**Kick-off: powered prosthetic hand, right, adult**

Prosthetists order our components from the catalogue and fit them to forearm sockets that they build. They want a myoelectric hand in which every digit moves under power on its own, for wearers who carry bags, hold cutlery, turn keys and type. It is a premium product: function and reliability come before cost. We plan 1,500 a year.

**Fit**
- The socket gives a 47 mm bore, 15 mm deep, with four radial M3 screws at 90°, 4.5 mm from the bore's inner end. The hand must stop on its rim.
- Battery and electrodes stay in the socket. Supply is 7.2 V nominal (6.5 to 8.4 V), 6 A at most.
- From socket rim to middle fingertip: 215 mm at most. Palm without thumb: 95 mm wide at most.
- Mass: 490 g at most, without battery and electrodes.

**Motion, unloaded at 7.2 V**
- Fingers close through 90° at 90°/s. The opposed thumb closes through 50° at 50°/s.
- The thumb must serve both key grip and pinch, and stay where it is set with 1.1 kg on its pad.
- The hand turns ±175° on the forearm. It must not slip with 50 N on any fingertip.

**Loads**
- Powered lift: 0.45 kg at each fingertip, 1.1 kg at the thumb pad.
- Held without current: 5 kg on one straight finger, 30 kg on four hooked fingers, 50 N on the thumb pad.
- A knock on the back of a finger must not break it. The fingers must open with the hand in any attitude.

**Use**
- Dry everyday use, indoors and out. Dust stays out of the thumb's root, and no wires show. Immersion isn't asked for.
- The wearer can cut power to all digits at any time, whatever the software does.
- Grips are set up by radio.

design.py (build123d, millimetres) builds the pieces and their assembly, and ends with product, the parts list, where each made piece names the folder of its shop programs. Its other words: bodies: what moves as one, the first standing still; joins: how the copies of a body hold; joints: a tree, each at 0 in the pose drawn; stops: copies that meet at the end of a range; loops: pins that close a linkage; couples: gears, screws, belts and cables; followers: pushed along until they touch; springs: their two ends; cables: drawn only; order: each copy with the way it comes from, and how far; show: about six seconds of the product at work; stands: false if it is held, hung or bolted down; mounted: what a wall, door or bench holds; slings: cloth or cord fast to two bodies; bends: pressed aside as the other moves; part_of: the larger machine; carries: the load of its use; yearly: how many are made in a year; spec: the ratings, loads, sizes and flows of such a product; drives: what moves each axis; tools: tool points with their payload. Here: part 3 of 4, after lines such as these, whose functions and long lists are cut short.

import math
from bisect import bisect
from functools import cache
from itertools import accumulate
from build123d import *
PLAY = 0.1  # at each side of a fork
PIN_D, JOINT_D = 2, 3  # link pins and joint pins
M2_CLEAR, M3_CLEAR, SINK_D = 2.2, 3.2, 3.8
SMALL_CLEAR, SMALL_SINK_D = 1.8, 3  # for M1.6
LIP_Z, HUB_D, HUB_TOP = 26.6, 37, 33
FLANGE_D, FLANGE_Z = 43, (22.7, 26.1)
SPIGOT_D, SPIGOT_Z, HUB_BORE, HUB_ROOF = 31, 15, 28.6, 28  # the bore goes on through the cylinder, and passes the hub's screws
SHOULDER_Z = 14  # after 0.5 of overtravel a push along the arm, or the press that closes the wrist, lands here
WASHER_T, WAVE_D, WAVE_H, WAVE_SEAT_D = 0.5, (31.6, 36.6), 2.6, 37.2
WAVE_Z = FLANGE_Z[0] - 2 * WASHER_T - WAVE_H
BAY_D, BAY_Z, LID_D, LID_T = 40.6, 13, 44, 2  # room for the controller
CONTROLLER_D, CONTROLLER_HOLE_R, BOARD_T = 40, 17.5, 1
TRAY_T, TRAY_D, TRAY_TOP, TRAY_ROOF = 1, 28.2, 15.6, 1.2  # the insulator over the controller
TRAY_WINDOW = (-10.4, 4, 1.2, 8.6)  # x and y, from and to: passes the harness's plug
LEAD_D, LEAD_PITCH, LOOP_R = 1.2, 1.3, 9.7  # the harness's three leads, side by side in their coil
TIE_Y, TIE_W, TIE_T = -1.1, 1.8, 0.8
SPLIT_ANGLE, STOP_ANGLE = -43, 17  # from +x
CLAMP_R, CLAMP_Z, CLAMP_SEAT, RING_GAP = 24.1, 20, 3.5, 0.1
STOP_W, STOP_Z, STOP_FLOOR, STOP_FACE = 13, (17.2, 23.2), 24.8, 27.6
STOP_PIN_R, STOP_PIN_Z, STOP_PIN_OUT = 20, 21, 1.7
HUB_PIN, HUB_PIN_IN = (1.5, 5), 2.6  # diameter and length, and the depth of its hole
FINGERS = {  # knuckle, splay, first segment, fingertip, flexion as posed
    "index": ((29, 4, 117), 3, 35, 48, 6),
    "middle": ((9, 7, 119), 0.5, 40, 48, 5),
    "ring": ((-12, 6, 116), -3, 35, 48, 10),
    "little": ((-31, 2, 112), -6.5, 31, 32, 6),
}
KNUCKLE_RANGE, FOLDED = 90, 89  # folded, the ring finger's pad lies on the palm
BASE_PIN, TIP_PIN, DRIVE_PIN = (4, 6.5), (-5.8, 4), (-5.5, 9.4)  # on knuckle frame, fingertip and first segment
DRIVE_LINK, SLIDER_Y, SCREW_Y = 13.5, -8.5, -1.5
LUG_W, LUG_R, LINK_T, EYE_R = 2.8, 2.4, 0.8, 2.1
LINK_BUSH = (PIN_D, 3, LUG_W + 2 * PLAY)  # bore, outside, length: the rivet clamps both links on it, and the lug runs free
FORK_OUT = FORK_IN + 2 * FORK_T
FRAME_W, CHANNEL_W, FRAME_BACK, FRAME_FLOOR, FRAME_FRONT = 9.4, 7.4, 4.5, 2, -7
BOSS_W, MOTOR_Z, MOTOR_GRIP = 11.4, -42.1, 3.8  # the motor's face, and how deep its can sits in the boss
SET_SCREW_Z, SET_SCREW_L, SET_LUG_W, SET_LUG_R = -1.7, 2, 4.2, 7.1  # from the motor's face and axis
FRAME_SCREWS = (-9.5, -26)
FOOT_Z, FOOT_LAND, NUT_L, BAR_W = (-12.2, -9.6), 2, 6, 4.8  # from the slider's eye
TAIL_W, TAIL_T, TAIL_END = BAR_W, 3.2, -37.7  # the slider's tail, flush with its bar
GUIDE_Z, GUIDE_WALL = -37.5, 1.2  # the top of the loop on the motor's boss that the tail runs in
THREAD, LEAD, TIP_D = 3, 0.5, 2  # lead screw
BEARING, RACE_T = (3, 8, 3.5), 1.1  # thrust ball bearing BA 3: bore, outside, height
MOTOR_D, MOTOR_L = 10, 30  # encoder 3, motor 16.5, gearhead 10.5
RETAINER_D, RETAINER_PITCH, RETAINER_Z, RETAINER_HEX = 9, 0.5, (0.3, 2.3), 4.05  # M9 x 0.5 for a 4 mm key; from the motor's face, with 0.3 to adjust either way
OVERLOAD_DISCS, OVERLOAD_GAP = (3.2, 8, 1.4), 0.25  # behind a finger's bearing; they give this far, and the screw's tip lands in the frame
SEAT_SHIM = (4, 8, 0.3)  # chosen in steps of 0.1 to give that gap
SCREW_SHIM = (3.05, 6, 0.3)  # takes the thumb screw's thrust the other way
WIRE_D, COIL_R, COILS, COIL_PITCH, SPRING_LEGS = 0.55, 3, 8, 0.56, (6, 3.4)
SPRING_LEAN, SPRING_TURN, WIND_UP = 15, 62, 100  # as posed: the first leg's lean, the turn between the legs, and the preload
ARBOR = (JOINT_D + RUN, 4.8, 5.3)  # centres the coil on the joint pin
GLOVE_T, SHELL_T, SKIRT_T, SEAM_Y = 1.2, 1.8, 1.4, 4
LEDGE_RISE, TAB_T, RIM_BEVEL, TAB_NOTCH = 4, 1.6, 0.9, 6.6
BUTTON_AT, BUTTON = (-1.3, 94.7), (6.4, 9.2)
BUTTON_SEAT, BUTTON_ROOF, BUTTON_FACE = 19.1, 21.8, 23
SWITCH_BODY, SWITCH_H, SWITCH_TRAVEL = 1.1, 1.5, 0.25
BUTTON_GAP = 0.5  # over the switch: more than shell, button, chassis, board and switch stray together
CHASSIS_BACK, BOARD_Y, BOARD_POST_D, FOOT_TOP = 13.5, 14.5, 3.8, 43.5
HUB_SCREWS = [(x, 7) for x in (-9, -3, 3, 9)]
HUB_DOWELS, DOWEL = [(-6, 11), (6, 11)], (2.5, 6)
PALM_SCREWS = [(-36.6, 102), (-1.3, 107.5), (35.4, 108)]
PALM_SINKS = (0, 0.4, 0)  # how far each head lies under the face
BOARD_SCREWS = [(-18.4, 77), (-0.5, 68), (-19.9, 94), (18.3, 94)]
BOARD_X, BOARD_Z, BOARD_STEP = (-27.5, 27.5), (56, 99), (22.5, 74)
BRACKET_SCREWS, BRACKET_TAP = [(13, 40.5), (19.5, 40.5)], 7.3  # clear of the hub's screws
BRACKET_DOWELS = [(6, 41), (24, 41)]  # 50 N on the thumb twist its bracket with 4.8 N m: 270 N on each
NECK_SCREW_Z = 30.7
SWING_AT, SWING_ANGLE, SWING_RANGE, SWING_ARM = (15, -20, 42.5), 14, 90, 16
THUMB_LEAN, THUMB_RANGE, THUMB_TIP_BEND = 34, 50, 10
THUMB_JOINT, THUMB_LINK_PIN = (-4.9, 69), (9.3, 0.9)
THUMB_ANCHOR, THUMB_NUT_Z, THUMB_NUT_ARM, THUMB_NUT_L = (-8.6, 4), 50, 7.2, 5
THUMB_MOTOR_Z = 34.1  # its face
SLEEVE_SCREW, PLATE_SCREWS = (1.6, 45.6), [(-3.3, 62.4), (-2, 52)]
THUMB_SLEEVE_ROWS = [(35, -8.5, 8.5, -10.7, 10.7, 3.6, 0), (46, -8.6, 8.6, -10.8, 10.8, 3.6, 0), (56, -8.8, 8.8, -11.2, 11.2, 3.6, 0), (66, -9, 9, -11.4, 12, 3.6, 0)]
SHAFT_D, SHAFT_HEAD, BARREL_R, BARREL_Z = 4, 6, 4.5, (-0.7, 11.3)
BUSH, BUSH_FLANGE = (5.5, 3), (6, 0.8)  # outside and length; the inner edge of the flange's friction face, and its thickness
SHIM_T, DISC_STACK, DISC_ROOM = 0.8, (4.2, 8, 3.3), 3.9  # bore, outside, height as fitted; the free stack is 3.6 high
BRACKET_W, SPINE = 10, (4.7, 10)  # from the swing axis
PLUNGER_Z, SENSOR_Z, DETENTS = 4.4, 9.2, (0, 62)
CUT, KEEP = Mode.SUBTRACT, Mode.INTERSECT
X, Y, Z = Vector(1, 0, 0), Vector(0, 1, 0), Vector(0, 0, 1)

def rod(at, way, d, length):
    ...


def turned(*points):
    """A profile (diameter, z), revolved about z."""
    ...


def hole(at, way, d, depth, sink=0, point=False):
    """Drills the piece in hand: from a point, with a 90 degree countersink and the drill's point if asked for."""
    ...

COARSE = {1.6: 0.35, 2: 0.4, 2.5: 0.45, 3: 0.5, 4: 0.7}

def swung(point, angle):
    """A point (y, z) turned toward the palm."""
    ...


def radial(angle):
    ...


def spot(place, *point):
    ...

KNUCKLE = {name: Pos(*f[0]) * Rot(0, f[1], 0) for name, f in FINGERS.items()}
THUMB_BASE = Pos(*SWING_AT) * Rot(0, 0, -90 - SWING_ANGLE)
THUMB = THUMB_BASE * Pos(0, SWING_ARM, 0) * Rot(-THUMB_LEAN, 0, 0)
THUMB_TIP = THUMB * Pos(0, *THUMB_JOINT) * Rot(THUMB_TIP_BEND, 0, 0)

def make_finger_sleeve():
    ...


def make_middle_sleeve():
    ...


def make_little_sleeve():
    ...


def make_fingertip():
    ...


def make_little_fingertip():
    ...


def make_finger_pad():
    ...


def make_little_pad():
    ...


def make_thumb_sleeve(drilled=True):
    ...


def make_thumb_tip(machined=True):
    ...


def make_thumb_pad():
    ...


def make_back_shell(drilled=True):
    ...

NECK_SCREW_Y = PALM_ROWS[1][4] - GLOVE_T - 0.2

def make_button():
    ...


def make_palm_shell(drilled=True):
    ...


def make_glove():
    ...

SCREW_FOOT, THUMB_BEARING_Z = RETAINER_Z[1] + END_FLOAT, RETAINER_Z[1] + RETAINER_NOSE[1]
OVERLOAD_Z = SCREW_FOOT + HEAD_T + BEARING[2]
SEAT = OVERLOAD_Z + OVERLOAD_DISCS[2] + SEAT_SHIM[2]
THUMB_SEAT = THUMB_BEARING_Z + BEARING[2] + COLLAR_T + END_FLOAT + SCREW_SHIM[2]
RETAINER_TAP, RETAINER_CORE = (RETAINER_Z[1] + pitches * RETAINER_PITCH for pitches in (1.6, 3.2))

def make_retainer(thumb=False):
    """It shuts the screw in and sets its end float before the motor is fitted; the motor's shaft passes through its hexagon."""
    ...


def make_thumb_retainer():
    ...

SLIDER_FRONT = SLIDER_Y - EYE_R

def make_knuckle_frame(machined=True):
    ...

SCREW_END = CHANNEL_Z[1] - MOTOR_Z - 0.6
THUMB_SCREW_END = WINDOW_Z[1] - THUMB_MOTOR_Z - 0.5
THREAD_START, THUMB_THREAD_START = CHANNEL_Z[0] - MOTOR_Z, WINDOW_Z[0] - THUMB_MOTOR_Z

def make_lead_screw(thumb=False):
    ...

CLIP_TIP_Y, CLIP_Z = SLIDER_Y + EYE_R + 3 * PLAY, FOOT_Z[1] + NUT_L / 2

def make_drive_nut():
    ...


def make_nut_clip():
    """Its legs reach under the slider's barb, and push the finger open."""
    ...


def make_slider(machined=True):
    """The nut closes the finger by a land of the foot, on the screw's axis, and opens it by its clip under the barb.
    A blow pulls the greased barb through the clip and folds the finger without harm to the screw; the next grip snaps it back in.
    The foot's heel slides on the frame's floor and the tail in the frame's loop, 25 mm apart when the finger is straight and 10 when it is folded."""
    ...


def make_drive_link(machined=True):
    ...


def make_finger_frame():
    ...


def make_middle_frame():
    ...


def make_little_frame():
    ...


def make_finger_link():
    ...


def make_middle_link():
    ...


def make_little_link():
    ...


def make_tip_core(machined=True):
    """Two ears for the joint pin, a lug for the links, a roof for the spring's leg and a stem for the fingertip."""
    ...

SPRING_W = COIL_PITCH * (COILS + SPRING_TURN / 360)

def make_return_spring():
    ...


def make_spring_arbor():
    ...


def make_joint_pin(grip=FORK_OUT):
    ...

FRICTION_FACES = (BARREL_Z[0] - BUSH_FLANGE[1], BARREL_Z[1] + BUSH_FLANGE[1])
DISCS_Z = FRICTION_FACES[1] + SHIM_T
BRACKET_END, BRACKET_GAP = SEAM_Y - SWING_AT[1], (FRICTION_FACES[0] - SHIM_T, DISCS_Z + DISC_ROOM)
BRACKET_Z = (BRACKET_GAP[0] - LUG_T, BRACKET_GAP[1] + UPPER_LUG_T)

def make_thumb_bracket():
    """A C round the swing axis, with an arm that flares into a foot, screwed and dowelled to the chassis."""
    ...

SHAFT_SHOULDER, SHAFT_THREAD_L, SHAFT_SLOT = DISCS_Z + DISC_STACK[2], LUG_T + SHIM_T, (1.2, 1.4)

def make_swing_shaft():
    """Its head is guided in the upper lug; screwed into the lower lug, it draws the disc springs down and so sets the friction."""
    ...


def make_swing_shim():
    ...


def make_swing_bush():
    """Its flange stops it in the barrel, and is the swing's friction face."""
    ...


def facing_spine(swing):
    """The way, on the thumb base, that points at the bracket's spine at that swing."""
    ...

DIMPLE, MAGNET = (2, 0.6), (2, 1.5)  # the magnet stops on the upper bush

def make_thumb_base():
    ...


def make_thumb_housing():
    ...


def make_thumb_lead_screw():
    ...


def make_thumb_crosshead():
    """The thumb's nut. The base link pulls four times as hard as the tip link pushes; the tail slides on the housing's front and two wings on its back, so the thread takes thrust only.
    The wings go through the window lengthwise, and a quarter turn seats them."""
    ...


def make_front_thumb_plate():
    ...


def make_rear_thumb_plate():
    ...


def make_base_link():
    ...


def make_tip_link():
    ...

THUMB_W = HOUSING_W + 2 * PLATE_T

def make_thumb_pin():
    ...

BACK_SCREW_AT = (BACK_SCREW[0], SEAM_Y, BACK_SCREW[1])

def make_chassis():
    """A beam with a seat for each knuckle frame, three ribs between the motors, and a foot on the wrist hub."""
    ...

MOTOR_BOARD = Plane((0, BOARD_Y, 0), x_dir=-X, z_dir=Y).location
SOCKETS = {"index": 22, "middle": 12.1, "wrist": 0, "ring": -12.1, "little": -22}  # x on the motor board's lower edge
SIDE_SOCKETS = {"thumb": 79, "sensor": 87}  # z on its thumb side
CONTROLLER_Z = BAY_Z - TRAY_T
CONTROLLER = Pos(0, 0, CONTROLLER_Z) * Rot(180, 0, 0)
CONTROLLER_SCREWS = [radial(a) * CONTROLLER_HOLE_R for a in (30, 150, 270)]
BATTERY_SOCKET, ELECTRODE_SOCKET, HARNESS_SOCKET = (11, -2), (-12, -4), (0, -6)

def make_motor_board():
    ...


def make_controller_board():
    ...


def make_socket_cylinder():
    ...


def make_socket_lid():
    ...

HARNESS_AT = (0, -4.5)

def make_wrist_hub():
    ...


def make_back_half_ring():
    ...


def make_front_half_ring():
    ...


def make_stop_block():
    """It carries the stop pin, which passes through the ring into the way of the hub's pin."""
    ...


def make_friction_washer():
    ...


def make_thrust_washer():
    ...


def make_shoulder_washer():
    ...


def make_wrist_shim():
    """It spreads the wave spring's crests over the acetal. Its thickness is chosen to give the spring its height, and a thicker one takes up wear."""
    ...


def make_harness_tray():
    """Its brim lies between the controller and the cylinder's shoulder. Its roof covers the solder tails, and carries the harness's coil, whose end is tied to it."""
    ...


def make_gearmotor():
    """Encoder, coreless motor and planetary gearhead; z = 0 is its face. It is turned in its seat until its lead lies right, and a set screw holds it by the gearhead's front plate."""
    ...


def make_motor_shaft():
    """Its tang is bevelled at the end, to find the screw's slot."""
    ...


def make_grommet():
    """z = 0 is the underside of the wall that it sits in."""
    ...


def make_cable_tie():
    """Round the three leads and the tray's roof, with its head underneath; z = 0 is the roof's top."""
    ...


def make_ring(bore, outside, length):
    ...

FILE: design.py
def make_dowel(d, length):
    with BuildPart() as dowel:
        Cylinder(d / 2, length, align=(Align.CENTER, Align.CENTER, Align.MIN))
        chamfer(dowel.edges().filter_by(GeomType.CIRCLE), d / 10)
    return dowel.part


def make_rivet(grip):
    head = [(3.5, 0), (2.9, 0.6), (1.7, 1.05), (0, 1.2)]
    with BuildPart() as rivet:
        add(turned(*((d, -grip - z) for d, z in head[::-1]), (PIN_D, -grip), (PIN_D, 0), *head))
    return rivet.part


def make_screw(d, length, head, height, kind):
    """A cap screw with its hexagon, or a pan or countersunk screw with a cross recess."""
    shank = [(0, -length), (0.78 * d, -length), (d, 0.11 * d - length)]
    top = height if kind in ("cap", "pan") else 0
    crown = {"cap": [(d, 0), (head, 0), (head, 0.9 * height), (0.92 * head, height)], "pan": [(d, 0), (head, 0), (head, 0.45 * height), (0.86 * head, 0.78 * height), (0.6 * head, height)]}
    with BuildPart() as screw:
        add(turned(*shank, *crown.get(kind, [(d, (d - head) / 2), (head, 0)]), (0, top)))
        with BuildSketch(Plane.XY.offset(top)):
            if kind == "cap":
                RegularPolygon(0.42 * d, 6)
            else:
                Rectangle(d, 0.25 * d)
                Rectangle(0.25 * d, d)
        extrude(amount=-0.4 * d, mode=CUT)
    return screw.part


def make_set_screw(d, length):
    with BuildPart() as screw:
        add(turned((0, -length), (0.75 * d, -length), (d, 0.12 * d - length), (d, 0), (0, 0)))
        with BuildSketch():
            RegularPolygon(0.26 * d, 6)
        extrude(amount=-0.4 * d, mode=CUT)
    return screw.part


STANDOFF_L, STANDOFF_STUD = CONTROLLER_Z - BOARD_T - LID_T, 5


def make_standoff():
    with BuildPart() as standoff:
        with BuildSketch():
            RegularPolygon(1.75, 6, major_radius=False)
        extrude(amount=STANDOFF_L)
        add(rod((0, 0, 0), -Z, 2, STANDOFF_STUD))
        hole((0, 0, STANDOFF_L), -Z, 2, 5)
    return standoff.part


def make_plunger():
    """z = 0 is its face; the ball stands in a dimple of the thumb base."""
    with BuildPart() as plunger:
        add(rod((0, 0, -9), Z, 4, 9))
        with Locations((0, 0, -0.55)):
            Sphere(1.25)
    return plunger.part


def make_switch():
    with BuildPart() as switch:
        Box(5.2, 5.2, SWITCH_BODY, align=(Align.CENTER, Align.CENTER, Align.MIN))
        hole((0, 0, 0.2), Z, 2.45, 1)
    return switch.part


def make_slug(d, length):
    with BuildPart() as slug:
        Cylinder(d / 2, length, align=(Align.CENTER, Align.CENTER, Align.MIN))
    return slug.part


# ---------------------------------------------------------------- the linkages as posed


def coupling_length(length):
    """A coupling link is as long as leaves the finger straight."""
    return math.dist(BASE_PIN, (TIP_PIN[0], length + TIP_PIN[1]))


def slider_z(flexion):
    y, z = swung(DRIVE_PIN, flexion)
    return z - math.sqrt(DRIVE_LINK**2 - (y - SLIDER_Y) ** 2)


def lean(a, b):
    """How far the line from a to b leans toward the palm."""
    return math.degrees(math.atan2(a[0] - b[0], b[1] - a[1]))


def tip_lean(length, flexion):
    joint, arm = swung((0, length), flexion), math.hypot(*TIP_PIN)
    reach = math.dist(BASE_PIN, joint)
    inner = math.degrees(math.acos((arm**2 + reach**2 - coupling_length(length) ** 2) / (2 * arm * reach)))
    return lean(BASE_PIN, joint) + 180 - inner - lean((0, 0), TIP_PIN)


def laid_between(a, b):
    return Pos(0, *a) * Rot(lean(a, b), 0, 0)


SEGMENT, TIP, COUPLER, SLIDER, DRIVER = {}, {}, {}, {}, {}
for name, (_, _, length, _, flexion) in FINGERS.items():
    joint, angle, eye = swung((0, length), flexion), tip_lean(length, flexion), (SLIDER_Y, slider_z(flexion))
    SEGMENT[name] = KNUCKLE[name] * Rot(flexion, 0, 0)
    TIP[name] = KNUCKLE[name] * Pos(0, *joint) * Rot(angle, 0, 0)
    COUPLER[name] = KNUCKLE[name] * laid_between(BASE_PIN, [j + p for j, p in zip(joint, swung(TIP_PIN, angle))])
    SLIDER[name] = KNUCKLE[name] * Pos(0, *eye)
    DRIVER[name] = KNUCKLE[name] * laid_between(eye, swung(DRIVE_PIN, flexion))

BASE_LINK_ENDS = swung(THUMB_ANCHOR, THUMB_LEAN), (-THUMB_NUT_ARM, THUMB_NUT_Z)
TIP_LINK_ENDS = (THUMB_NUT_ARM, THUMB_NUT_Z), [j + p for j, p in zip(THUMB_JOINT, swung(THUMB_LINK_PIN, THUMB_TIP_BEND))]


DRIVE = {name: place * Pos(0, SCREW_Y, MOTOR_Z) for name, place in KNUCKLE.items()}
THUMB_DRIVE = THUMB * Pos(0, 0, THUMB_MOTOR_Z)
MIDDLE_JOINT = {name: SEGMENT[name] * Pos(0, 0, f[2]) for name, f in FINGERS.items()}
SPRING = {name: place * Rot(-SPRING_LEAN, 0, 0) for name, place in MIDDLE_JOINT.items()}
LINK_EYES = [*COUPLER.values(), *(place * Pos(0, *TIP_PIN) for place in TIP.values())]
BEARINGS = [*(place * Pos(0, 0, OVERLOAD_Z) * Rot(180, 0, 0) for place in DRIVE.values()), THUMB_DRIVE * Pos(0, 0, THUMB_BEARING_Z)]  # from the face that each stands on
JOINT_PINS = [*SEGMENT.values(), *MIDDLE_JOINT.values(), THUMB_TIP * Pos(0, *THUMB_LINK_PIN)]
LINK_X = LUG_W / 2 + PLAY + LINK_T / 2
RIVET_GRIP = round(2 * LINK_X + LINK_T, 1)
BUTTON_INSIDE = Vector(BUTTON_AT[0], BUTTON_ROOF, BUTTON_AT[1])
SWITCH_AT = Vector(BUTTON_AT[0], BOARD_Y + BOARD_T, BUTTON_AT[1])


def pointing(at, way):
    """The place of a part whose own z points that way."""
    return Plane(at, z_dir=way).location


if __name__ == "__main__":
    frame, screw, nut, clip, slider, drive_link = make_knuckle_frame(), make_lead_screw(), make_drive_nut(), make_nut_clip(), make_slider(), make_drive_link()
    fork, sleeve, core, tip, pad = make_finger_frame(), make_finger_sleeve(), make_tip_core(), make_fingertip(), make_finger_pad()
    link, middle_link, little_link = make_finger_link(), make_middle_link(), make_little_link()
    spring, arbor, joint_pin, thumb_pin = make_return_spring(), make_spring_arbor(), make_joint_pin(), make_thumb_pin()
    rivet, link_bush = make_rivet(RIVET_GRIP), make_ring(*LINK_BUSH)
    motor, shaft, retainer, set_screw = make_gearmotor(), make_motor_shaft(), make_retainer(), make_set_screw(2, SET_SCREW_L)
    overload_discs, seat_shim = make_ring(*OVERLOAD_DISCS), make_ring(*SEAT_SHIM)
    inner_ring, outer_ring = make_ring(BEARING[0], BEARING[1] - 0.2, BEARING[2] - RACE_T), make_ring(BEARING[0] + 0.2, BEARING[1], RACE_T)  # shaft washer with the balls, housing washer
    bush, shim, standoff, dowel = make_swing_bush(), make_swing_shim(), make_standoff(), make_dowel(*DOWEL)
    spring_pin = {length: make_ring(1.2, PIN_D, length) for length in (5, 6, 10, 14)}
    sunk = {length: make_screw(2, length, SINK_D, 0, "cross") for length in (4, 5, 8, 14)}
    small = {length: make_screw(1.6, length, SMALL_SINK_D, 0, "cross") for length in (3, 4)}
    pan = make_screw(2, 4, 4, 1.6, "pan")
    clamp_screw, bracket_screw, hub_screw = make_screw(2, 8, 3.8, 2, "cap"), make_screw(3, 16, 5.5, 3, "cap"), make_screw(3, 10, 5.5, 3, "cap")
    ring, stop = Rot(0, 0, SPLIT_ANGLE), Rot(0, 0, STOP_ANGLE)
    assembly = Compound(children=[
        Pos() * make_socket_cylinder(),  # Socket cylinder-1
        Pos() * make_socket_lid(),  # Socket lid-1
        CONTROLLER * make_controller_board(),  # Controller board-1
        Pos() * make_harness_tray(),  # Harness tray-1
        Pos(-LOOP_R, TIE_Y, TRAY_TOP) * make_cable_tie(),  # Cable tie-1
        *[pointing(at + Z * (CONTROLLER_Z - BOARD_T), -Z) * standoff for at in CONTROLLER_SCREWS],  # Standoff
        *[pointing(at, -Z) * sunk[5] for at in CONTROLLER_SCREWS],  # Lid screw
        ring * make_back_half_ring(),  # Back half ring-1
        ring * make_front_half_ring(),  # Front half ring-1
        *[ring * pointing((x, CLAMP_SEAT, CLAMP_Z), Y) * clamp_screw for x in (CLAMP_R, -CLAMP_R)],  # Clamp screw
        stop * make_stop_block(),  # Stop block-1
        stop * pointing((STOP_FLOOR + STOP_PIN_OUT - 8, 0, STOP_PIN_Z), X) * make_dowel(PIN_D, 8),  # Stop pin-1
        Pos(0, 0, WAVE_Z) * make_ring(*WAVE_D, WAVE_H),  # Wave spring-1
        Pos(0, 0, WAVE_Z + WAVE_H) * make_wrist_shim(),  # Wrist shim-1
        Pos(0, 0, FLANGE_Z[0] - WASHER_T) * make_thrust_washer(),  # Thrust washer-1
        Pos(0, 0, FLANGE_Z[1]) * make_friction_washer(),  # Friction washer-1
        Pos(0, 0, SHOULDER_Z) * make_shoulder_washer(),  # Shoulder washer-1
        Pos() * make_wrist_hub(),  # Wrist hub-1
        Pos(*HARNESS_AT, HUB_ROOF) * make_grommet(),  # Grommet-1
        *[Pos(x, y, HUB_TOP - DOWEL[1] / 2) * dowel for x, y in HUB_DOWELS],  # Hub dowel
        stop * Pos(-STOP_PIN_R, 0, FLANGE_Z[0] + HUB_PIN_IN - HUB_PIN[1]) * make_dowel(*HUB_PIN),  # Hub pin-1
        *[pointing((x, y, HUB_ROOF), -Z) * hub_screw for x, y in HUB_SCREWS],  # Hub screw
        Pos() * make_chassis(),  # Chassis-1
        MOTOR_BOARD * make_motor_board(),  # Motor board-1
        *[pointing((x, BOARD_Y + BOARD_T, z), Y) * pan for x, z in BOARD_SCREWS],  # Board screw
        pointing(SWITCH_AT, Y) * make_switch(),  # Switch-1
        pointing(SWITCH_AT + Y * SWITCH_H, -Y) * make_slug(2.4, SWITCH_H - SWITCH_TRAVEL - 0.2),  # Switch plunger-1
        Pos(BUTTON_AT[0], BUTTON_SEAT, BUTTON_AT[1]) * make_button(),  # Button-1
        pointing(SWITCH_AT + Y * SWITCH_BODY, Y) * make_ring(3.2, 4, BUTTON_ROOF - SWITCH_AT.Y - SWITCH_BODY),  # Button spring-1
        Pos() * make_back_shell(),  # Back shell-1
        pointing(BACK_SCREW_AT, -Y) * sunk[14],  # Back screw-1
        Pos() * make_palm_shell(),  # Palm shell-1
        *[pointing((x, SEAM_Y - TAB_T + under, z), -Y) * small[4] for (x, z), under in zip(PALM_SCREWS, PALM_SINKS)],  # Palm screw
        *[pointing((0, side * NECK_SCREW_Y, NECK_SCREW_Z), Y * side) * sunk[8] for side in (1, -1)],  # Neck screw
        Pos() * make_glove(),  # Glove-1
        *[place * frame for place in KNUCKLE.values()],  # Knuckle frame
        *[KNUCKLE[f] * pointing((0, FRAME_BACK + 3, z), Y) * sunk[5] for f in ("index", "ring", "little") for z in FRAME_SCREWS],  # Frame screw
        *[KNUCKLE["middle"] * pointing((0, FRAME_BACK + 2, z), Y) * sunk[4] for z in FRAME_SCREWS],  # Short frame screw
        *[place * motor for place in DRIVE.values()],  # Finger motor
        *[place * shaft for place in DRIVE.values()],  # Finger motor shaft
        *[place * screw for place in DRIVE.values()],  # Lead screw
        *[place * Pos(0, 0, RACE_T) * inner_ring for place in BEARINGS],  # Bearing inner ring
        *[place * outer_ring for place in BEARINGS],  # Bearing outer ring
        *[place * Pos(0, 0, OVERLOAD_Z) * overload_discs for place in DRIVE.values()],  # Overload springs
        *[place * Pos(0, 0, SEAT - SEAT_SHIM[2]) * seat_shim for place in DRIVE.values()],  # Seat shim
        *[place * retainer for place in DRIVE.values()],  # Retainer
        *[place * pointing((0, MOTOR_D / 2 + SET_SCREW_L, SET_SCREW_Z), Y) * set_screw for place in (*DRIVE.values(), THUMB_DRIVE)],  # Set screw
        *[place * Pos(0, -SLIDER_Y, FOOT_Z[1]) * nut for place in SLIDER.values()],  # Drive nut
        *[place * Pos(0, SCREW_Y - SLIDER_Y, CLIP_Z) * clip for place in SLIDER.values()],  # Nut clip
        *[place * slider for place in SLIDER.values()],  # Slider
        *[place * drive_link for place in DRIVER.values()],  # Drive link
        *[place * pointing((-2.5, 0, 0), X) * spring_pin[5] for place in DRIVER.values()],  # Eye pin
        *[place * pointing((-7, *DRIVE_PIN), X) * spring_pin[14] for place in SEGMENT.values()],  # Drive pin
        *[SEGMENT[f] * fork for f in ("index", "ring")],  # Finger frame
        SEGMENT["middle"] * make_middle_frame(),  # Middle frame-1
        SEGMENT["little"] * make_little_frame(),  # Little frame-1
        *[SEGMENT[f] * sleeve for f in ("index", "ring")],  # Finger sleeve
        SEGMENT["middle"] * make_middle_sleeve(),  # Middle sleeve-1
        SEGMENT["little"] * make_little_sleeve(),  # Little sleeve-1
        *[COUPLER[f] * Pos(x, 0, 0) * link for f in ("index", "ring") for x in (LINK_X, -LINK_X)],  # Finger link
        *[COUPLER["middle"] * Pos(x, 0, 0) * middle_link for x in (LINK_X, -LINK_X)],  # Middle link
        *[COUPLER["little"] * Pos(x, 0, 0) * little_link for x in (LINK_X, -LINK_X)],  # Little link
        *[place * pointing((-LINK_BUSH[2] / 2, 0, 0), X) * link_bush for place in LINK_EYES],  # Link bush
        *[place * pointing((RIVET_GRIP / 2, 0, 0), X) * rivet for place in LINK_EYES],  # Link rivet
        *[place * pointing((FORK_OUT / 2, 0, 0), -X) * joint_pin for place in JOINT_PINS],  # Joint pin
        *[place * pointing((-FORK_OUT / 2, 0, 0), -X) * pan for place in JOINT_PINS],  # Pin screw
        *[place * spring for place in SPRING.values()],  # Return spring
        *[place * pointing((-ARBOR[2] / 2, 0, 0), X) * arbor for place in SPRING.values()],  # Spring arbor
        *[place * core for place in TIP.values()],  # Tip core
        *[TIP[f] * tip for f in ("index", "middle", "ring")],  # Fingertip
        *[TIP[f] * pad for f in ("index", "middle", "ring")],  # Finger pad
        TIP["little"] * make_little_fingertip(),  # Little fingertip-1
        TIP["little"] * make_little_pad(),  # Little pad-1
        Pos(*SWING_AT) * make_thumb_bracket(),  # Thumb bracket-1
        *[pointing((x, CHASSIS_BACK, z), Y) * bracket_screw for x, z in BRACKET_SCREWS],  # Bracket screw
        *[pointing((x, SEAM_Y - DOWEL[1] / 2, z), Y) * dowel for x, z in BRACKET_DOWELS],  # Bracket dowel
        Pos(*SWING_AT) * make_swing_shaft(),  # Swing shaft-1
        *[Pos(*SWING_AT) * Pos(0, 0, z) * shim for z in (BRACKET_GAP[0], FRICTION_FACES[1])],  # Swing shim
        Pos(*SWING_AT) * Pos(0, 0, DISCS_Z) * make_ring(*DISC_STACK),  # Disc springs-1
        Pos(*SWING_AT) * pointing((0, SPINE[0], PLUNGER_Z), -Y) * make_plunger(),  # Spring plunger-1
        Pos(*SWING_AT) * pointing((0, SPINE[0] + 0.3, SENSOR_Z), Y) * make_slug(3, 6),  # Swing sensor-1
        THUMB_BASE * make_thumb_base(),  # Thumb base-1
        *[THUMB_BASE * pointing((0, 0, z), inward) * bush for z, inward in zip(BARREL_Z, (Z, -Z))],  # Swing bush
        THUMB_BASE * Rot(0, 0, facing_spine(DETENTS[1])) * pointing((BUSH[0] / 2, 0, SENSOR_Z), X) * make_dowel(*MAGNET),  # Magnet-1
        THUMB * pointing((-5, *BASE_LINK_ENDS[0]), X) * spring_pin[10],  # Anchor pin-1
        THUMB * make_thumb_housing(),  # Thumb housing-1
        THUMB_DRIVE * motor,  # Thumb motor-1
        THUMB_DRIVE * shaft,  # Thumb motor shaft-1
        THUMB_DRIVE * make_thumb_lead_screw(),  # Thumb lead screw-1
        THUMB_DRIVE * Pos(0, 0, THUMB_SEAT - SCREW_SHIM[2]) * make_ring(*SCREW_SHIM),  # Screw shim-1
        THUMB_DRIVE * make_thumb_retainer(),  # Thumb retainer-1
        THUMB * Pos(0, 0, THUMB_NUT_Z) * make_thumb_crosshead(),  # Thumb crosshead-1
        *[THUMB * pointing((-3, y, THUMB_NUT_Z), X) * spring_pin[6] for y in (-THUMB_NUT_ARM, THUMB_NUT_ARM)],  # Crosshead pin
        THUMB * laid_between(*BASE_LINK_ENDS) * make_base_link(),  # Base link-1
        THUMB * laid_between(*TIP_LINK_ENDS) * make_tip_link(),  # Tip link-1
        THUMB * make_front_thumb_plate(),  # Front thumb plate-1
        THUMB * make_rear_thumb_plate(),  # Rear thumb plate-1

        *[THUMB * pointing((side * THUMB_W / 2, y, z), X * side) * small[3] for side in (1, -1) for y, z in PLATE_SCREWS],  # Plate screw
        THUMB * make_thumb_sleeve(),  # Thumb sleeve-1
        *[THUMB * pointing((side * THUMB_SLEEVE_ROWS[1][2], *SLEEVE_SCREW), X * side) * sunk[5] for side in (1, -1)],  # Sleeve screw
        THUMB * pointing((-THUMB_W / 2, 0, 0), X) * thumb_pin,  # Flexion pin-1
        THUMB * pointing((-THUMB_W / 2, *THUMB_JOINT), X) * thumb_pin,  # Thumb pin-1
        THUMB * pointing((THUMB_W / 2, *THUMB_JOINT), X) * pan,  # Pin screw-10
        THUMB * pointing((THUMB_W / 2, 0, 0), X) * pan,  # Pin screw-11
        THUMB_TIP * make_thumb_tip(),  # Thumb tip-1
        THUMB_TIP * make_thumb_pad(),  # Thumb pad-1
    ])


# ---------------------------------------------------------------- the product

ALLOY, HARD_ALLOY = "aluminium 6061-T6", "aluminium 7075-T6"
STAINLESS, HARD_STAINLESS, SPRING_STAINLESS = "stainless steel 304", "stainless steel 420", "stainless spring steel 301"
SILVER, RED_BROWN, ANODISED = "#c9cace paint", "#8c504d rubber", "aluminium"


def made(material, finish, *names, **more):
    return {name: {"folder": name.lower().replace(" ", "_"), "material": material, "finish": finish, **more} for name in names}


def bought(what, *names, **more):
    return {name: {"bought": what, "finish": "stainless steel", **more} for name in names}


def thread(male, d, pitch, start, end):
    return [{"male": male, "d": d, "pitch": pitch, "from": start, "to": end}]


def retainer_seat(y, z):
    return thread(False, RETAINER_D, RETAINER_PITCH, [0, y, z], [0, y, z + RETAINER_TAP])


def sunk_screw(d, length, *names):
    return bought(f"countersunk cross-recess screw M{d} x {length}, DIN 965 A2", *names, material=STAINLESS, threads=thread(True, d, COARSE[d], [0, 0, -1], [0, 0, -length]))


def hard_dowel(d, length, *names):
    return bought(f"hardened dowel pin ISO 8734 {d} x {length}, m6, stainless 440C, 58 HRC", *names, material="steel")


def coiled_pin(length, *names):
    return bought(f"coiled spring pin ISO 8750 {PIN_D} x {length}, stainless, for an H12 hole", *names, material=SPRING_STAINLESS)


def copies(name, *numbers):
    return [f"{name}-{n}" for n in numbers]


def way(place, *direction):
    return spot(place, *direction) - place.position


def hinge(name, on, moves, place, axis=(1, 0, 0), **more):
    return {"name": name, "type": "hinge", "on": on, "moves": moves, "at": place.position, "axis": way(place, *axis), **more}


def slide(name, on, moves, place, stroke, **more):
    return {**hinge(name, on, moves, place, (0, 0, 1), range=stroke, **more), "type": "slide"}


def loop(first, second, place):
    return {"between": [first, second], "at": place.position, "axis": way(place, 1, 0, 0)}


def put(what, origin=None, travel=25):
    step = {"put": [what] if isinstance(what, str) else what}
    return step if origin is None else {**step, "from": origin, "travel": travel}


def lead(d, finish, *points):
    return {"d": d, "finish": finish, "through": [list(p) for p in points]}


# Motors: 10 x 16 coreless, 3.4 ohm, 2.2 mN m per A, 31,000 rpm idle, held by their bridges to 1.15 A, about half of stall; gearheads 80 %; the greased threads 31 %, and they lock themselves
# Finger, 16:1: 102 N at 1 A, 15.2 mm in 1 s idle. The greased slider passes 87 % on to a 7.6 mm arm: 0.67 N m straight, where 0.45 kg on the pad ask 0.6; 1.05 N m at the best angle.
# Thumb, 30:1: 192 N at 1 A, 8 mm in 0.9 s idle. The greased crosshead passes 83 %: 1.35 N m and 12 N on the pad at the worst angle, 14 N at the limit.
# 50 N on a straight finger's pad pull its screw with 866 N: the bearing takes 250 to 360 N through the disc springs, and the screw's tip the rest. The motor's own 117 N never land the tip.
FINGER_MOTOR, THUMB_MOTOR = (f"coreless gear motor 10 mm, 7.2 V, 1 A in short-time duty, planetary {ratio}:1, with encoder" for ratio in (16, 30))
RETAINER_THREAD = thread(True, RETAINER_D, RETAINER_PITCH, *([0, 0, z] for z in RETAINER_Z))
# Machine screws, set screws, the swing shaft and the plunger are set with medium threadlocker; it also bonds each retainer where it is adjusted.
pieces = {
    **made(ALLOY, ANODISED, "Socket cylinder", "Chassis"),
    **made(ALLOY, "#77787c aluminium", "Stop block"),
    **made(HARD_ALLOY, ANODISED, "Back half ring", "Front half ring", "Wrist hub", "Thumb base"),
    **made(HARD_ALLOY, ANODISED, "Thumb housing", threads=retainer_seat(0, THUMB_MOTOR_Z)),
    **made(HARD_ALLOY, ANODISED, "Thumb bracket", threads=thread(False, SHAFT_D, COARSE[SHAFT_D], [0, 0, BRACKET_Z[0]], [0, 0, BRACKET_GAP[0]])),
    **made("stainless steel 303", "stainless steel", "Swing shaft", threads=thread(True, SHAFT_D, COARSE[SHAFT_D], [0, 0, BRACKET_Z[0]], [0, 0, BRACKET_Z[0] + SHAFT_THREAD_L])),
    **made(HARD_STAINLESS, "stainless steel", "Knuckle frame", threads=retainer_seat(SCREW_Y, MOTOR_Z)),
    **made(HARD_STAINLESS, "stainless steel", "Slider", "Drive link", "Tip core", "Finger frame", "Middle frame", "Little frame", "Joint pin", "Thumb pin"),
    **made(HARD_STAINLESS, "stainless steel", "Flexion pin", folder="thumb_pin"),
    **made(SPRING_STAINLESS, "stainless steel", "Finger link", "Middle link", "Little link", "Front thumb plate", "Rear thumb plate", "Base link", "Tip link", "Swing shim", "Wrist shim"),
    **made("phosphor bronze", "bronze", "Swing bush"),
    **made(HARD_STAINLESS, "stainless steel", "Lead screw", threads=thread(True, THREAD, LEAD, [0, 0, THREAD_START], [0, 0, SCREW_END])),
    **made(HARD_STAINLESS, "stainless steel", "Thumb lead screw", threads=thread(True, THREAD, LEAD, [0, 0, THUMB_THREAD_START], [0, 0, THUMB_SCREW_END])),
    **made("brass C360", "brass", "Drive nut", threads=thread(False, THREAD, LEAD, [0, SCREW_Y, 0], [0, SCREW_Y, NUT_L])),
    **made("brass C360", "brass", "Thumb crosshead", threads=thread(False, THREAD, LEAD, [0, 0, -THUMB_NUT_L / 2], [0, 0, THUMB_NUT_L / 2])),
    **made("brass C360", "brass", "Retainer", "Thumb retainer", threads=RETAINER_THREAD),
    # Wire 1.4310 HS of EN 10270-3, 2250 MPa once stress relieved: 8.8 N mm straight, where the finger's weight asks 6.4, and 18.3 N mm or 1200 MPa folded. One wind-up is drawn for all four fingers
    **made(SPRING_STAINLESS, "#6b6252 stainless steel", "Return spring", flexible=True),
    **made("PC-ABS", SILVER, "Finger sleeve", "Middle sleeve", "Little sleeve", "Thumb sleeve", "Palm shell"),
    **made("PA6-GF30", SILVER, "Fingertip", "Little fingertip"),  # light, so that the return spring lifts the finger palm down
    **made("aluminium A356", SILVER, "Thumb tip"),
    **made("silicone", RED_BROWN, "Finger pad", "Little pad", "Thumb pad", "Glove"),
    **made("PC-ABS", "#f4f2f6 plastic", "Back shell"),
    **made("PC", "#0c4a34 plastic", "Button"),
    **made("ABS", "black plastic", "Socket lid"),
    **made("PC-ABS V0", "black plastic", "Harness tray"),
    **made("acetal (POM)", "white plastic", "Friction washer", "Thrust washer", "Shoulder washer"),
    **made("acetal (POM)", "black plastic", "Spring arbor"),
    **made("FR4", "green plastic", "Motor board", "Controller board"),
    **made(SPRING_STAINLESS, "#6b6252 stainless steel", "Nut clip", flexible=True),  # wire 1.4310 HS of EN 10270-3, stress relieved
    **bought(FINGER_MOTOR, "Finger motor", grams=13, material="steel"),
    **bought(FINGER_MOTOR, "Finger motor shaft", grams=0.3, material="steel"),
    **bought(THUMB_MOTOR, "Thumb motor", grams=13, material="steel"),
    **bought(THUMB_MOTOR, "Thumb motor shaft", grams=0.3, material="steel"),
    **bought("thrust ball bearing BA 3, 3x8x3.5, 800 N dynamic, 720 N static", "Bearing inner ring", "Bearing outer ring", material="steel"),
    **bought("shim washer DIN 988 3 x 6 x 0.3", "Screw shim", material=SPRING_STAINLESS),
    **bought("shim washer DIN 988 4 x 8 x 0.3", "Seat shim", material=SPRING_STAINLESS),
    **bought("plain bush 2 x 3 x 3", "Link bush", material="phosphor bronze", finish="bronze"),
    **bought("split grommet for a 13 mm hole in a 5 mm wall", "Grommet", material="rubber EPDM", finish="black rubber"),
    **bought("cable tie 1.8 x 71", "Cable tie", material="PA6", finish="white plastic"),
    **bought("nested wave spring 31.6 x 36.6, five turns of 0.4, free height 4.1, 450 N at 2.6", "Wave spring", material=SPRING_STAINLESS),
    **bought("disc springs DIN 2093 A8, two packs of four, free height 3.6, 840 N at 3.3", "Disc springs", material=SPRING_STAINLESS),
    **bought("disc springs 8 x 3.2 x 0.5, two in series, 1.4 high, 300 N at 1.15", "Overload springs", material=SPRING_STAINLESS),
    **bought("compression spring 0.4 x 4, free length 9, 2.6 N at 5.2", "Button spring", material=SPRING_STAINLESS),
    **bought("spring plunger with ball M4 x 9, 18 N", "Spring plunger", material=STAINLESS, threads=thread(True, 4, COARSE[4], [0, 0, 0], [0, 0, -9])),
    **bought(f"hexagon standoff M2 x {STANDOFF_L}, male and female", "Standoff", material="brass C360", finish="brass",
             threads=thread(True, 2, COARSE[2], [0, 0, 0], [0, 0, -STANDOFF_STUD]) + thread(False, 2, COARSE[2], [0, 0, STANDOFF_L], [0, 0, STANDOFF_L - 5])),
    **bought("linear Hall sensor 3.3 V, 3 x 6 barrel", "Swing sensor", finish="black plastic", grams=0.2),
    **bought("tactile switch SKQG 5.2 x 5.2 x 1.5, 12 V 50 mA", "Switch", "Switch plunger", finish="black plastic", grams=0.05),
    **bought("MAGNET 2x1.5", "Magnet"),
    **bought(f"RIVET 2x{RIVET_GRIP}", "Link rivet"),
    **hard_dowel(*HUB_PIN, "Hub pin"), **hard_dowel(PIN_D, 8, "Stop pin"), **hard_dowel(*DOWEL, "Hub dowel", "Bracket dowel"),
    **coiled_pin(5, "Eye pin"), **coiled_pin(6, "Crosshead pin"), **coiled_pin(10, "Anchor pin"), **coiled_pin(14, "Drive pin"),
    **bought("ISO7045 M2x4", "Pin screw", "Board screw"), **bought("ISO4026 M2x2", "Set screw"),
    **bought("ISO4762 M2x8", "Clamp screw"), **bought("ISO4762 M3x16", "Bracket screw"), **bought("ISO4762 M3x10", "Hub screw"),
    **sunk_screw(1.6, 3, "Plate screw"), **sunk_screw(1.6, 4, "Palm screw"), **sunk_screw(2, 4, "Short frame screw"),
    **sunk_screw(2, 5, "Frame screw", "Sleeve screw", "Lid screw"), **sunk_screw(2, 8, "Neck screw"),
    **bought("countersunk thread-forming screw 2 x 14 for plastics, A2", "Back screw", material=STAINLESS, threads=thread(True, 2, -0.7, [0, 0, -1], [0, 0, -14])),
}

bodies = {
    "socket": ["Socket cylinder-1"],
    "palm": ["Wrist hub-1", "Hub pin-1", *copies("Hub dowel", 1, 2), "Grommet-1", *copies("Hub screw", 1, 2, 3, 4), "Chassis-1", "Motor board-1", *copies("Board screw", 1, 2, 3, 4), "Switch-1", "Back shell-1",
             "Back screw-1", "Button spring-1", "Palm shell-1", *copies("Palm screw", 1, 2, 3), *copies("Neck screw", 1, 2), "Glove-1", *copies("Frame screw", *range(1, 7)),
             *copies("Short frame screw", 1, 2), "Thumb bracket-1", *copies("Bracket screw", 1, 2), *copies("Bracket dowel", 1, 2), "Swing shaft-1", *copies("Swing shim", 1, 2),
             "Disc springs-1", "Spring plunger-1", "Swing sensor-1"],
    "button": ["Button-1"],
    "switch": ["Switch plunger-1"],
    "thumb base": ["Thumb base-1", *copies("Swing bush", 1, 2), "Magnet-1", "Anchor pin-1"],
    "thumb": ["Thumb housing-1", "Thumb motor-1", "Set screw-5", "Thumb retainer-1", "Bearing outer ring-5", "Screw shim-1", "Front thumb plate-1", "Rear thumb plate-1", *copies("Plate screw", 1, 2, 3, 4),
              "Thumb sleeve-1", *copies("Sleeve screw", 1, 2), "Thumb pin-1", "Flexion pin-1", *copies("Pin screw", 10, 11)],
    "thumb screw": ["Thumb lead screw-1", "Thumb motor shaft-1", "Bearing inner ring-5"],
    "thumb crosshead": ["Thumb crosshead-1", *copies("Crosshead pin", 1, 2)],
    "thumb base link": ["Base link-1"],
    "thumb tip link": ["Tip link-1"],
    "thumb tip": ["Thumb tip-1", "Thumb pad-1", "Joint pin-9", "Pin screw-9"],
}
joins = [
    ["Back half ring-1", "Socket cylinder-1", "clamp"], ["Front half ring-1", "Socket cylinder-1", "clamp"], ["Cable tie-1", "Harness tray-1", "tie"],
    ["Stop pin-1", "Stop block-1", "glue"], ["Stop block-1", "Back half ring-1", "glue"], ["Hub pin-1", "Wrist hub-1", "glue"], ["Switch-1", "Motor board-1", "solder"],
    ["Swing sensor-1", "Thumb bracket-1", "glue"], ["Magnet-1", "Thumb base-1", "glue"], ["Anchor pin-1", "Thumb base-1", "press"], ["Thumb pad-1", "Thumb tip-1", "overmould"],
    *([bush, "Thumb base-1", "press"] for bush in copies("Swing bush", 1, 2)), *([pin, "Thumb crosshead-1", "press"] for pin in copies("Crosshead pin", 1, 2)),
    *([pin, "Wrist hub-1", "press"] for pin in copies("Hub dowel", 1, 2)), *([pin, "Thumb bracket-1", "press"] for pin in copies("Bracket dowel", 1, 2)),
    ["Glove-1", "Palm shell-1", "snap"], ["Glove-1", "Back shell-1", "snap"], ["Thumb retainer-1", "Thumb housing-1", "glue"],
]
CROSSHEAD = THUMB * Pos(0, 0, THUMB_NUT_Z)


def crosshead_z(leaning):
    y, z = swung(THUMB_ANCHOR, leaning)
    return z + math.sqrt(math.dist(*BASE_LINK_ENDS) ** 2 - (y + THUMB_NUT_ARM) ** 2) - THUMB_NUT_Z


joints = [
    # 450 N on both acetal washers: 3.3 N m at a friction of 0.2 and 2.5 at 0.15, where 50 N on the index finger ask 1.6 and swinging the thumb 2
    hinge("wrist", "socket", "palm", Pos(0, 0, FLANGE_Z[0]), (0, 0, 1), range=[-175, 175], holds_by=["Friction washer-1", "Wrist hub-1"]),
    slide("button", "palm", "button", pointing(BUTTON_INSIDE, -Y), [0, BUTTON_GAP + SWITCH_TRAVEL]),
    slide("switch", "palm", "switch", pointing(SWITCH_AT + Y, -Y), [0, SWITCH_TRAVEL]),
    hinge("thumb swing", "palm", "thumb base", THUMB_BASE * Pos(0, 0, 7), (0, 0, -1), range=[0, SWING_RANGE], holds_by=["Swing shim-2", "Swing bush-2"]),
    hinge("thumb", "thumb base", "thumb", THUMB, range=[THUMB_LEAN - THUMB_RANGE, THUMB_LEAN]),  # with the thumb at the side the controller opens it less far
    hinge("thumb tip", "thumb", "thumb tip", THUMB_TIP),
    slide("thumb crosshead", "thumb", "thumb crosshead", CROSSHEAD, [crosshead_z(THUMB_RANGE), crosshead_z(0)]),
    hinge("thumb screw", "thumb", "thumb screw", THUMB_DRIVE * Pos(0, 0, THUMB_SEAT), (0, 0, 1)),
    hinge("thumb base link", "thumb crosshead", "thumb base link", CROSSHEAD * Pos(0, -THUMB_NUT_ARM, 0)),
    hinge("thumb tip link", "thumb crosshead", "thumb tip link", CROSSHEAD * Pos(0, THUMB_NUT_ARM, 0)),
]
loops = [loop("thumb base link", "thumb base", THUMB * Pos(0, *BASE_LINK_ENDS[0])), loop("thumb tip link", "thumb tip", JOINT_PINS[-1])]
couples = [{"follows": "thumb screw", "drive": "thumb crosshead", "ratio": -360 / LEAD, "between": ["Thumb lead screw-1", "Thumb crosshead-1"]}]
# It runs for a second at a time, and the screw holds without current. Rated is at 1 A, peak at the bridge's limit; speed is idle, and half of it at the rated torque.
drives = [{"joint": "thumb", "by": ["Thumb motor-1", "Thumb motor shaft-1"], "rated": 1.35, "peak": 1.55, "speed": 50}]
tools = [{"on": "Thumb pad-1", "at": spot(THUMB_TIP, 0, -4, 22), "payload_kg": 1.1}]
springs = [{"copy": "Button spring-1", "from": ["palm", SWITCH_AT + Y * SWITCH_BODY], "to": ["button", BUTTON_INSIDE]}]
finger_steps = []

# Supply: 7.2 V (6.5 to 8.4), 6 A at most, from the protected two-cell pack in the wearer's socket to the controller's keyed XT30 and its 7 A fuse.
# 7.2 V rail: a red and a black wire, pin 1 to pin 1, through the wrist to the motor board's power switch and its five MOSFET bridges, each with a gate driver and a shunt by which its motor is held to 1.15 A.
# 3.3 V rails: a regulator on each board, 0.1 A in all, for radio, processor, encoders, Hall sensor, lamp and buzzer; the controller's runs only while the motor board is on.
# Each motor and its encoder: a six-core flat lead to its own 2 A socket and bridge. Hall sensor: a three-core lead.
# Commands: electrode socket, controller, two-core lead through the wrist.
# The button works the power switch through an LTC2954, not through the processor: a long press cuts all drives, and so does a reset by the watchdog; the screws hold.
PLUG_Y = BOARD_Y + BOARD_T + 1.3
# The harness lies coiled in the hub, between the grommet and the tie. Over the wrist's range its outer lead goes from radius 9.8 to 12.5, in a bore of 14.3
LOOP_Z, LOOP_TURNS = (23, 17), 4


def harness(side, finish):
    x, r, through, steps = 2 * side, LOOP_R + LEAD_PITCH * side, Vector(HARNESS_AT) + radial(180 + 120 * side) * 0.72, 4 * LOOP_TURNS
    tied, plug, bend = TRAY_TOP + LEAD_D / 2, CONTROLLER_Z + 1, 5.2 + LEAD_PITCH * side
    coil = [("palm", radial(180 - 90 * k) * r + Z * (LOOP_Z[0] + (LOOP_Z[1] - LOOP_Z[0]) * k / steps), radial(90 - 90 * k)) for k in range(steps)]
    return lead(LEAD_D, finish, ("palm", (x, PLUG_Y, BOARD_Z[0] + 1), -Z), ("palm", (x + 7.5, 11, 45.3), -Y), ("palm", (x + 4, 0.5, 45), Vector(-0.6, -0.8, -0.2)),
                ("palm", through + Z * (HUB_TOP + 5), -Z), ("palm", through + Z * (HUB_ROOF - 1), -Z), ("palm", (through.X - 4, through.Y - 0.5, LOOP_Z[0]), -X), *coil,
                ("socket", (-r, TIE_Y - TIE_W / 2, tied), Y), ("socket", (-r, TRAY_WINDOW[2], tied), Y),
                ("socket", (bend - r, TRAY_WINDOW[2] + bend, (tied + plug) / 2 + 0.5), Vector(1, 0, -0.3)), ("socket", (2 * bend - r, TRAY_WINDOW[2], plug + 0.4), Vector(0, -1, -0.15)),
                ("socket", (x, HARNESS_SOCKET[1] - 1, plug), -Y))


cables = [harness(1, "red plastic"), harness(0, "grey plastic"), harness(-1, "black plastic")]
cables += [
    lead(0.8, "grey plastic", ("palm", (BOARD_STEP[0] - 1, PLUG_Y, SIDE_SOCKETS["thumb"]), X), ("palm", (34, 5, 69), Vector(0, -0.8, -0.6)), ("palm", (25, -9.5, 63.5), -X),
         ("palm", (10.5, -15, 63), -Y), ("thumb base", (*SWING_AT[:2], 63), radial(-SWING_ANGLE)), ("thumb base", spot(THUMB_BASE, -1.5, 6, 18.6), way(THUMB_BASE, -0.3, 1, -0.9)),
         ("thumb", spot(THUMB, -3.2, -9.5, 9), way(THUMB, 0.2, 1, 0)), ("thumb", spot(THUMB, -2.5, -4.3, 9), way(THUMB, 0.2, 1, 0))),
    lead(0.8, "black plastic", ("palm", (BOARD_STEP[0] - 1, PLUG_Y, SIDE_SOCKETS["sensor"]), X), ("palm", (33, 12.5, 81), Vector(0.4, -0.6, -0.7)), ("palm", (34.5, 0, 70), Vector(-0.2, -0.6, -0.8)),
         ("palm", (27, -5, 57), Vector(-0.8, 0, -0.6)), ("palm", (18.5, -4.5, 52.6), Vector(-0.9, -0.1, -0.3)), ("palm", (SWING_AT[0], SWING_AT[1] + SPINE[0] + 6.3, SWING_AT[2] + SENSOR_Z), -Y)),
]

OWN = {  # frame, sleeve, links, fingertip, pad, frame screws
    "index": ("Finger frame-1", "Finger sleeve-1", copies("Finger link", 1, 2), "Fingertip-1", "Finger pad-1", copies("Frame screw", 1, 2)),
    "middle": ("Middle frame-1", "Middle sleeve-1", copies("Middle link", 1, 2), "Fingertip-2", "Finger pad-2", copies("Short frame screw", 1, 2)),
    "ring": ("Finger frame-2", "Finger sleeve-2", copies("Finger link", 3, 4), "Fingertip-3", "Finger pad-3", copies("Frame screw", 3, 4)),
    "little": ("Little frame-1", "Little sleeve-1", copies("Little link", 1, 2), "Little fingertip-1", "Little pad-1", copies("Frame screw", 5, 6)),
}
for n, (f, (_, _, length, reach, flexion)) in enumerate(FINGERS.items(), 1):
    own_frame, own_sleeve, own_links, own_tip, own_pad, own_screws = OWN[f]
    across, up = way(KNUCKLE[f], 1, 0, 0), way(KNUCKLE[f], 0, 0, 1)
    stroke = [slider_z(angle) - slider_z(flexion) for angle in (KNUCKLE_RANGE, 0)]
    bodies["palm"] += [f"Knuckle frame-{n}", f"Finger motor-{n}", f"Set screw-{n}", f"Retainer-{n}", f"Bearing outer ring-{n}", f"Overload springs-{n}", f"Seat shim-{n}"]
    bodies |= {
        f"{f} segment": [own_frame, own_sleeve, f"Drive pin-{n}", *copies("Joint pin", n, n + 4), *copies("Pin screw", n, n + 4), f"Return spring-{n}", f"Spring arbor-{n}"],
        f"{f} tip": [f"Tip core-{n}", own_tip, own_pad],
        f"{f} coupling": [*own_links, *copies("Link bush", n, n + 4), *copies("Link rivet", n, n + 4)],
        f"{f} drive link": [f"Drive link-{n}", f"Eye pin-{n}"],
        f"{f} slider": [f"Slider-{n}"],
        f"{f} nut": [f"Drive nut-{n}", f"Nut clip-{n}"],
        f"{f} screw": [f"Lead screw-{n}", f"Finger motor shaft-{n}", f"Bearing inner ring-{n}"],
    }
    joins += [[f"Eye pin-{n}", f"Drive link-{n}", "press"], [f"Drive pin-{n}", own_frame, "press"], [f"Tip core-{n}", own_tip, "glue"], [own_pad, own_tip, "overmould"],
              [f"Retainer-{n}", f"Knuckle frame-{n}", "glue"], [f"Nut clip-{n}", f"Drive nut-{n}", "snap"]]
    joints += [
        hinge(f, "palm", f"{f} segment", KNUCKLE[f], range=[-flexion, KNUCKLE_RANGE - flexion]),
        hinge(f"{f} tip", f"{f} segment", f"{f} tip", TIP[f]),
        hinge(f"{f} coupling", "palm", f"{f} coupling", COUPLER[f]),
        hinge(f"{f} drive link", f"{f} segment", f"{f} drive link", SEGMENT[f] * Pos(0, *DRIVE_PIN)),
        slide(f"{f} slider", "palm", f"{f} slider", KNUCKLE[f] * Pos(0, SLIDER_FRONT + TAIL_T / 2, GUIDE_Z - 2), stroke),
        slide(f"{f} release", f"{f} slider", f"{f} nut", SLIDER[f] * Pos(0, SCREW_Y - SLIDER_Y, FOOT_Z[1] + NUT_L / 2), [0, slider_z(0) - slider_z(FOLDED)], after={f: FOLDED - flexion},
              holds_by=[f"Nut clip-{n}", f"Slider-{n}"]),
        hinge(f"{f} screw", "palm", f"{f} screw", DRIVE[f] * Pos(0, 0, SEAT), (0, 0, 1)),
    ]
    loops += [loop(f"{f} coupling", f"{f} tip", TIP[f] * Pos(0, *TIP_PIN)), loop(f"{f} drive link", f"{f} slider", SLIDER[f])]
    couples.append({"follows": f"{f} screw", "drive": f"{f} slider", "ratio": -360 / LEAD, "between": [f"Lead screw-{n}", f"Drive nut-{n}"]})
    springs.append({"copy": f"Return spring-{n}", "from": [f"{f} segment", spot(SPRING[f], -SPRING_W / 2 - 0.3, COIL_R, -SPRING_LEGS[0])],
                    "to": [f"{f} tip", spot(SPRING[f], SPRING_W / 2 + 0.2, *swung((COIL_R, SPRING_LEGS[1]), SPRING_TURN))]})
    drives.append({"joint": f, "by": [f"Finger motor-{n}", f"Finger motor shaft-{n}"], "rated": 0.67, "peak": 0.78, "speed": 90})
    tools.append({"on": own_pad, "at": spot(TIP[f], 0, -4.5, reach - 6), "payload_kg": 0.45})
    cables.append(lead(0.8, "grey plastic", ("palm", spot(DRIVE[f], 0, MOTOR_D / 2, 2 - MOTOR_L), Y), ("palm", (SOCKETS[f], PLUG_Y, BOARD_Z[0] + 1), Z)))
    # The slider is held down while the nut goes in over its eye, and is then pushed up until the clip snaps under its barb.
    finger_steps += [
        {"group": f"{f} tip", "steps": [put(own_tip), put(own_pad, -Y), put(f"Tip core-{n}", way(TIP[f], 0, 0, -1)), put(f"Link bush-{n + 4}", across)]},
        {"group": f"{f} spring", "steps": [put(f"Return spring-{n}"), put(f"Spring arbor-{n}", across)]},
        {"group": f"{f} screw", "steps": [put(f"Lead screw-{n}"), put([f"Bearing inner ring-{n}", f"Bearing outer ring-{n}"], up, 40), put(f"Overload springs-{n}", up, 40), put(f"Seat shim-{n}", up, 40)]},
        {"group": f"{f} nut", "steps": [put(f"Drive nut-{n}"), put(f"Nut clip-{n}", Y)]},
        {"group": f"{f} segment", "steps": [put(own_frame), put(own_sleeve, way(SEGMENT[f], 0, 0, 1), 50)]},
        {"group": f"{f} finger", "steps": [
            put(f"Knuckle frame-{n}"), {"put": [f"Slider-{n}"], "path": [up * 6, -Y * 25]}, {**put(f"@{f} nut", -Y), "aside": {f"Slider-{n}": up * -13}},
            put(f"@{f} screw", -up, 45), put(f"Retainer-{n}", -up), put([f"Finger motor-{n}", f"Finger motor shaft-{n}"], -up), put(f"Set screw-{n}", Y),
            put(f"Drive link-{n}", -Y), put(f"Eye pin-{n}", across),
            put(f"Link bush-{n}", across), put(own_links, up), put(f"Link rivet-{n}", across), {"put": [f"@{f} segment"], "path": [way(COUPLER[f], 0, 0, 14), way(SEGMENT[f], 0, 0, 40)]},
            put(f"Joint pin-{n}", across), put(f"Pin screw-{n}", -across), put(f"Drive pin-{n}", across),
            put(f"@{f} spring", way(SEGMENT[f], 0, 0, 1)), put(f"@{f} tip", up), put(f"Joint pin-{n + 4}", across), put(f"Pin screw-{n + 4}", -across), put(f"Link rivet-{n + 4}", across)]},
        put(f"@{f} finger", -Y, 35), put(own_screws, Y),
    ]

across, out, up = (way(THUMB, *axis) for axis in (X, Y, Z))
order = [
    put("Chassis-1"), *finger_steps,
    put("Motor board-1", Y), put(["Switch-1", "Switch plunger-1"], Y), put(copies("Board screw", 1, 2, 3, 4), Y),
    {"group": "hub", "steps": [put("Wrist hub-1"), put("Hub pin-1", -Z), put(copies("Hub dowel", 1, 2), Z), put("Friction washer-1", Z)]},
    {"group": "stop", "steps": [put("Stop block-1"), put("Stop pin-1", -radial(STOP_ANGLE))]},
    {"group": "back half ring", "steps": [put("Back half ring-1"), put("@stop", radial(STOP_ANGLE))]},
    # The wrist is closed by itself: a bench press holds the bare hub down on the shoulder, and the half rings slide on with 0.5 to spare.
    {"group": "wrist", "steps": [
        put("Socket cylinder-1"), put("Shoulder washer-1", Z), put("Wave spring-1", Z), put("Wrist shim-1", Z), put("Thrust washer-1", Z), put("@hub", Z),
        put("@back half ring", radial(SPLIT_ANGLE + 90), 35), put("Front half ring-1", radial(SPLIT_ANGLE - 90), 35), put(copies("Clamp screw", 1, 2), radial(SPLIT_ANGLE + 90)), put("Grommet-1", Z)]},
    put("@wrist", -Z), put(copies("Hub screw", 1, 2, 3, 4), -Z, 45),
    {"group": "thumb base", "steps": [put("Thumb base-1"), put("Swing bush-1", -Z), put("Swing bush-2", Z), put("Magnet-1", way(THUMB_BASE, *radial(facing_spine(DETENTS[1]))))]},
    {"group": "thumb screw", "steps": [put("Thumb lead screw-1"), put(["Bearing inner ring-5", "Bearing outer ring-5"], -up), put("Screw shim-1", up)]},
    {"group": "thumb tip", "steps": [put("Thumb tip-1"), put("Thumb pad-1", -out)]},
    {"group": "thumb", "steps": [
        put("Thumb housing-1"), {**put("Thumb crosshead-1", -out), "turn": {"at": CROSSHEAD.position, "axis": out, "angle": 90}},
        put("@thumb screw", -up, 40), put("Thumb retainer-1", -up), put(["Thumb motor-1", "Thumb motor shaft-1"], -up), put("Set screw-5", out),
        put("Base link-1", -out), put("Tip link-1", out), put(copies("Crosshead pin", 1, 2), across),
        put("Front thumb plate-1", across), put(copies("Plate screw", 1, 2), across), put("Rear thumb plate-1", -across), put(copies("Plate screw", 3, 4), -across),
        put("Thumb sleeve-1", -up - out * 0.06, 75), put("Sleeve screw-1", across), put("Sleeve screw-2", -across),
        put("@thumb tip", up), put("Thumb pin-1", -across), put("Pin screw-10", across), put("Joint pin-9", across), put("Pin screw-9", -across)]},
    {"group": "thumb bracket", "steps": [
        put("Thumb bracket-1"), put(copies("Bracket dowel", 1, 2), Y), put("Swing shim-1", -Y), put("@thumb base", -Y), put("Swing shim-2", -Y), put("Disc springs-1", -Y), put("Swing shaft-1", Z, 30),
        put("Spring plunger-1", Y), put("Swing sensor-1", Y), put("@thumb", up, 35), put("Anchor pin-1", across), put("Flexion pin-1", -across), put("Pin screw-11", across)]},
    put("Palm shell-1", -Y, 50), put(copies("Palm screw", 1, 2, 3), -Y), put("Neck screw-2", -Y),
    {"put": ["@thumb bracket"], "path": [-Y * 3.5, Vector(5, -7.5, 3), -Y * 35]}, put(copies("Bracket screw", 1, 2), Y), put("Button spring-1", Y),
    {"group": "back shell", "steps": [put("Back shell-1"), put("Button-1", -Y)]},
    put("@back shell", Y, 30), put("Back screw-1", -Y), put("Neck screw-1", Y),
    put("Glove-1", -Z, 100),  # it is stretched over the wrist, the thumb and the palm; the cuff snaps over its flange, and the pegs are pressed home
    # The harness is drawn out of the cylinder, plugged in through the tray's window, and tied.
    {"group": "controller", "steps": [put("Harness tray-1"), {"put": ["Cable tie-1"], "in_place": "tied"}, put("Controller board-1", -Z)]},
    put("@controller", -Z), put(copies("Standoff", 1, 2, 3), -Z), put("Socket lid-1", -Z), put(copies("Lid screw", 1, 2, 3), -Z),
]
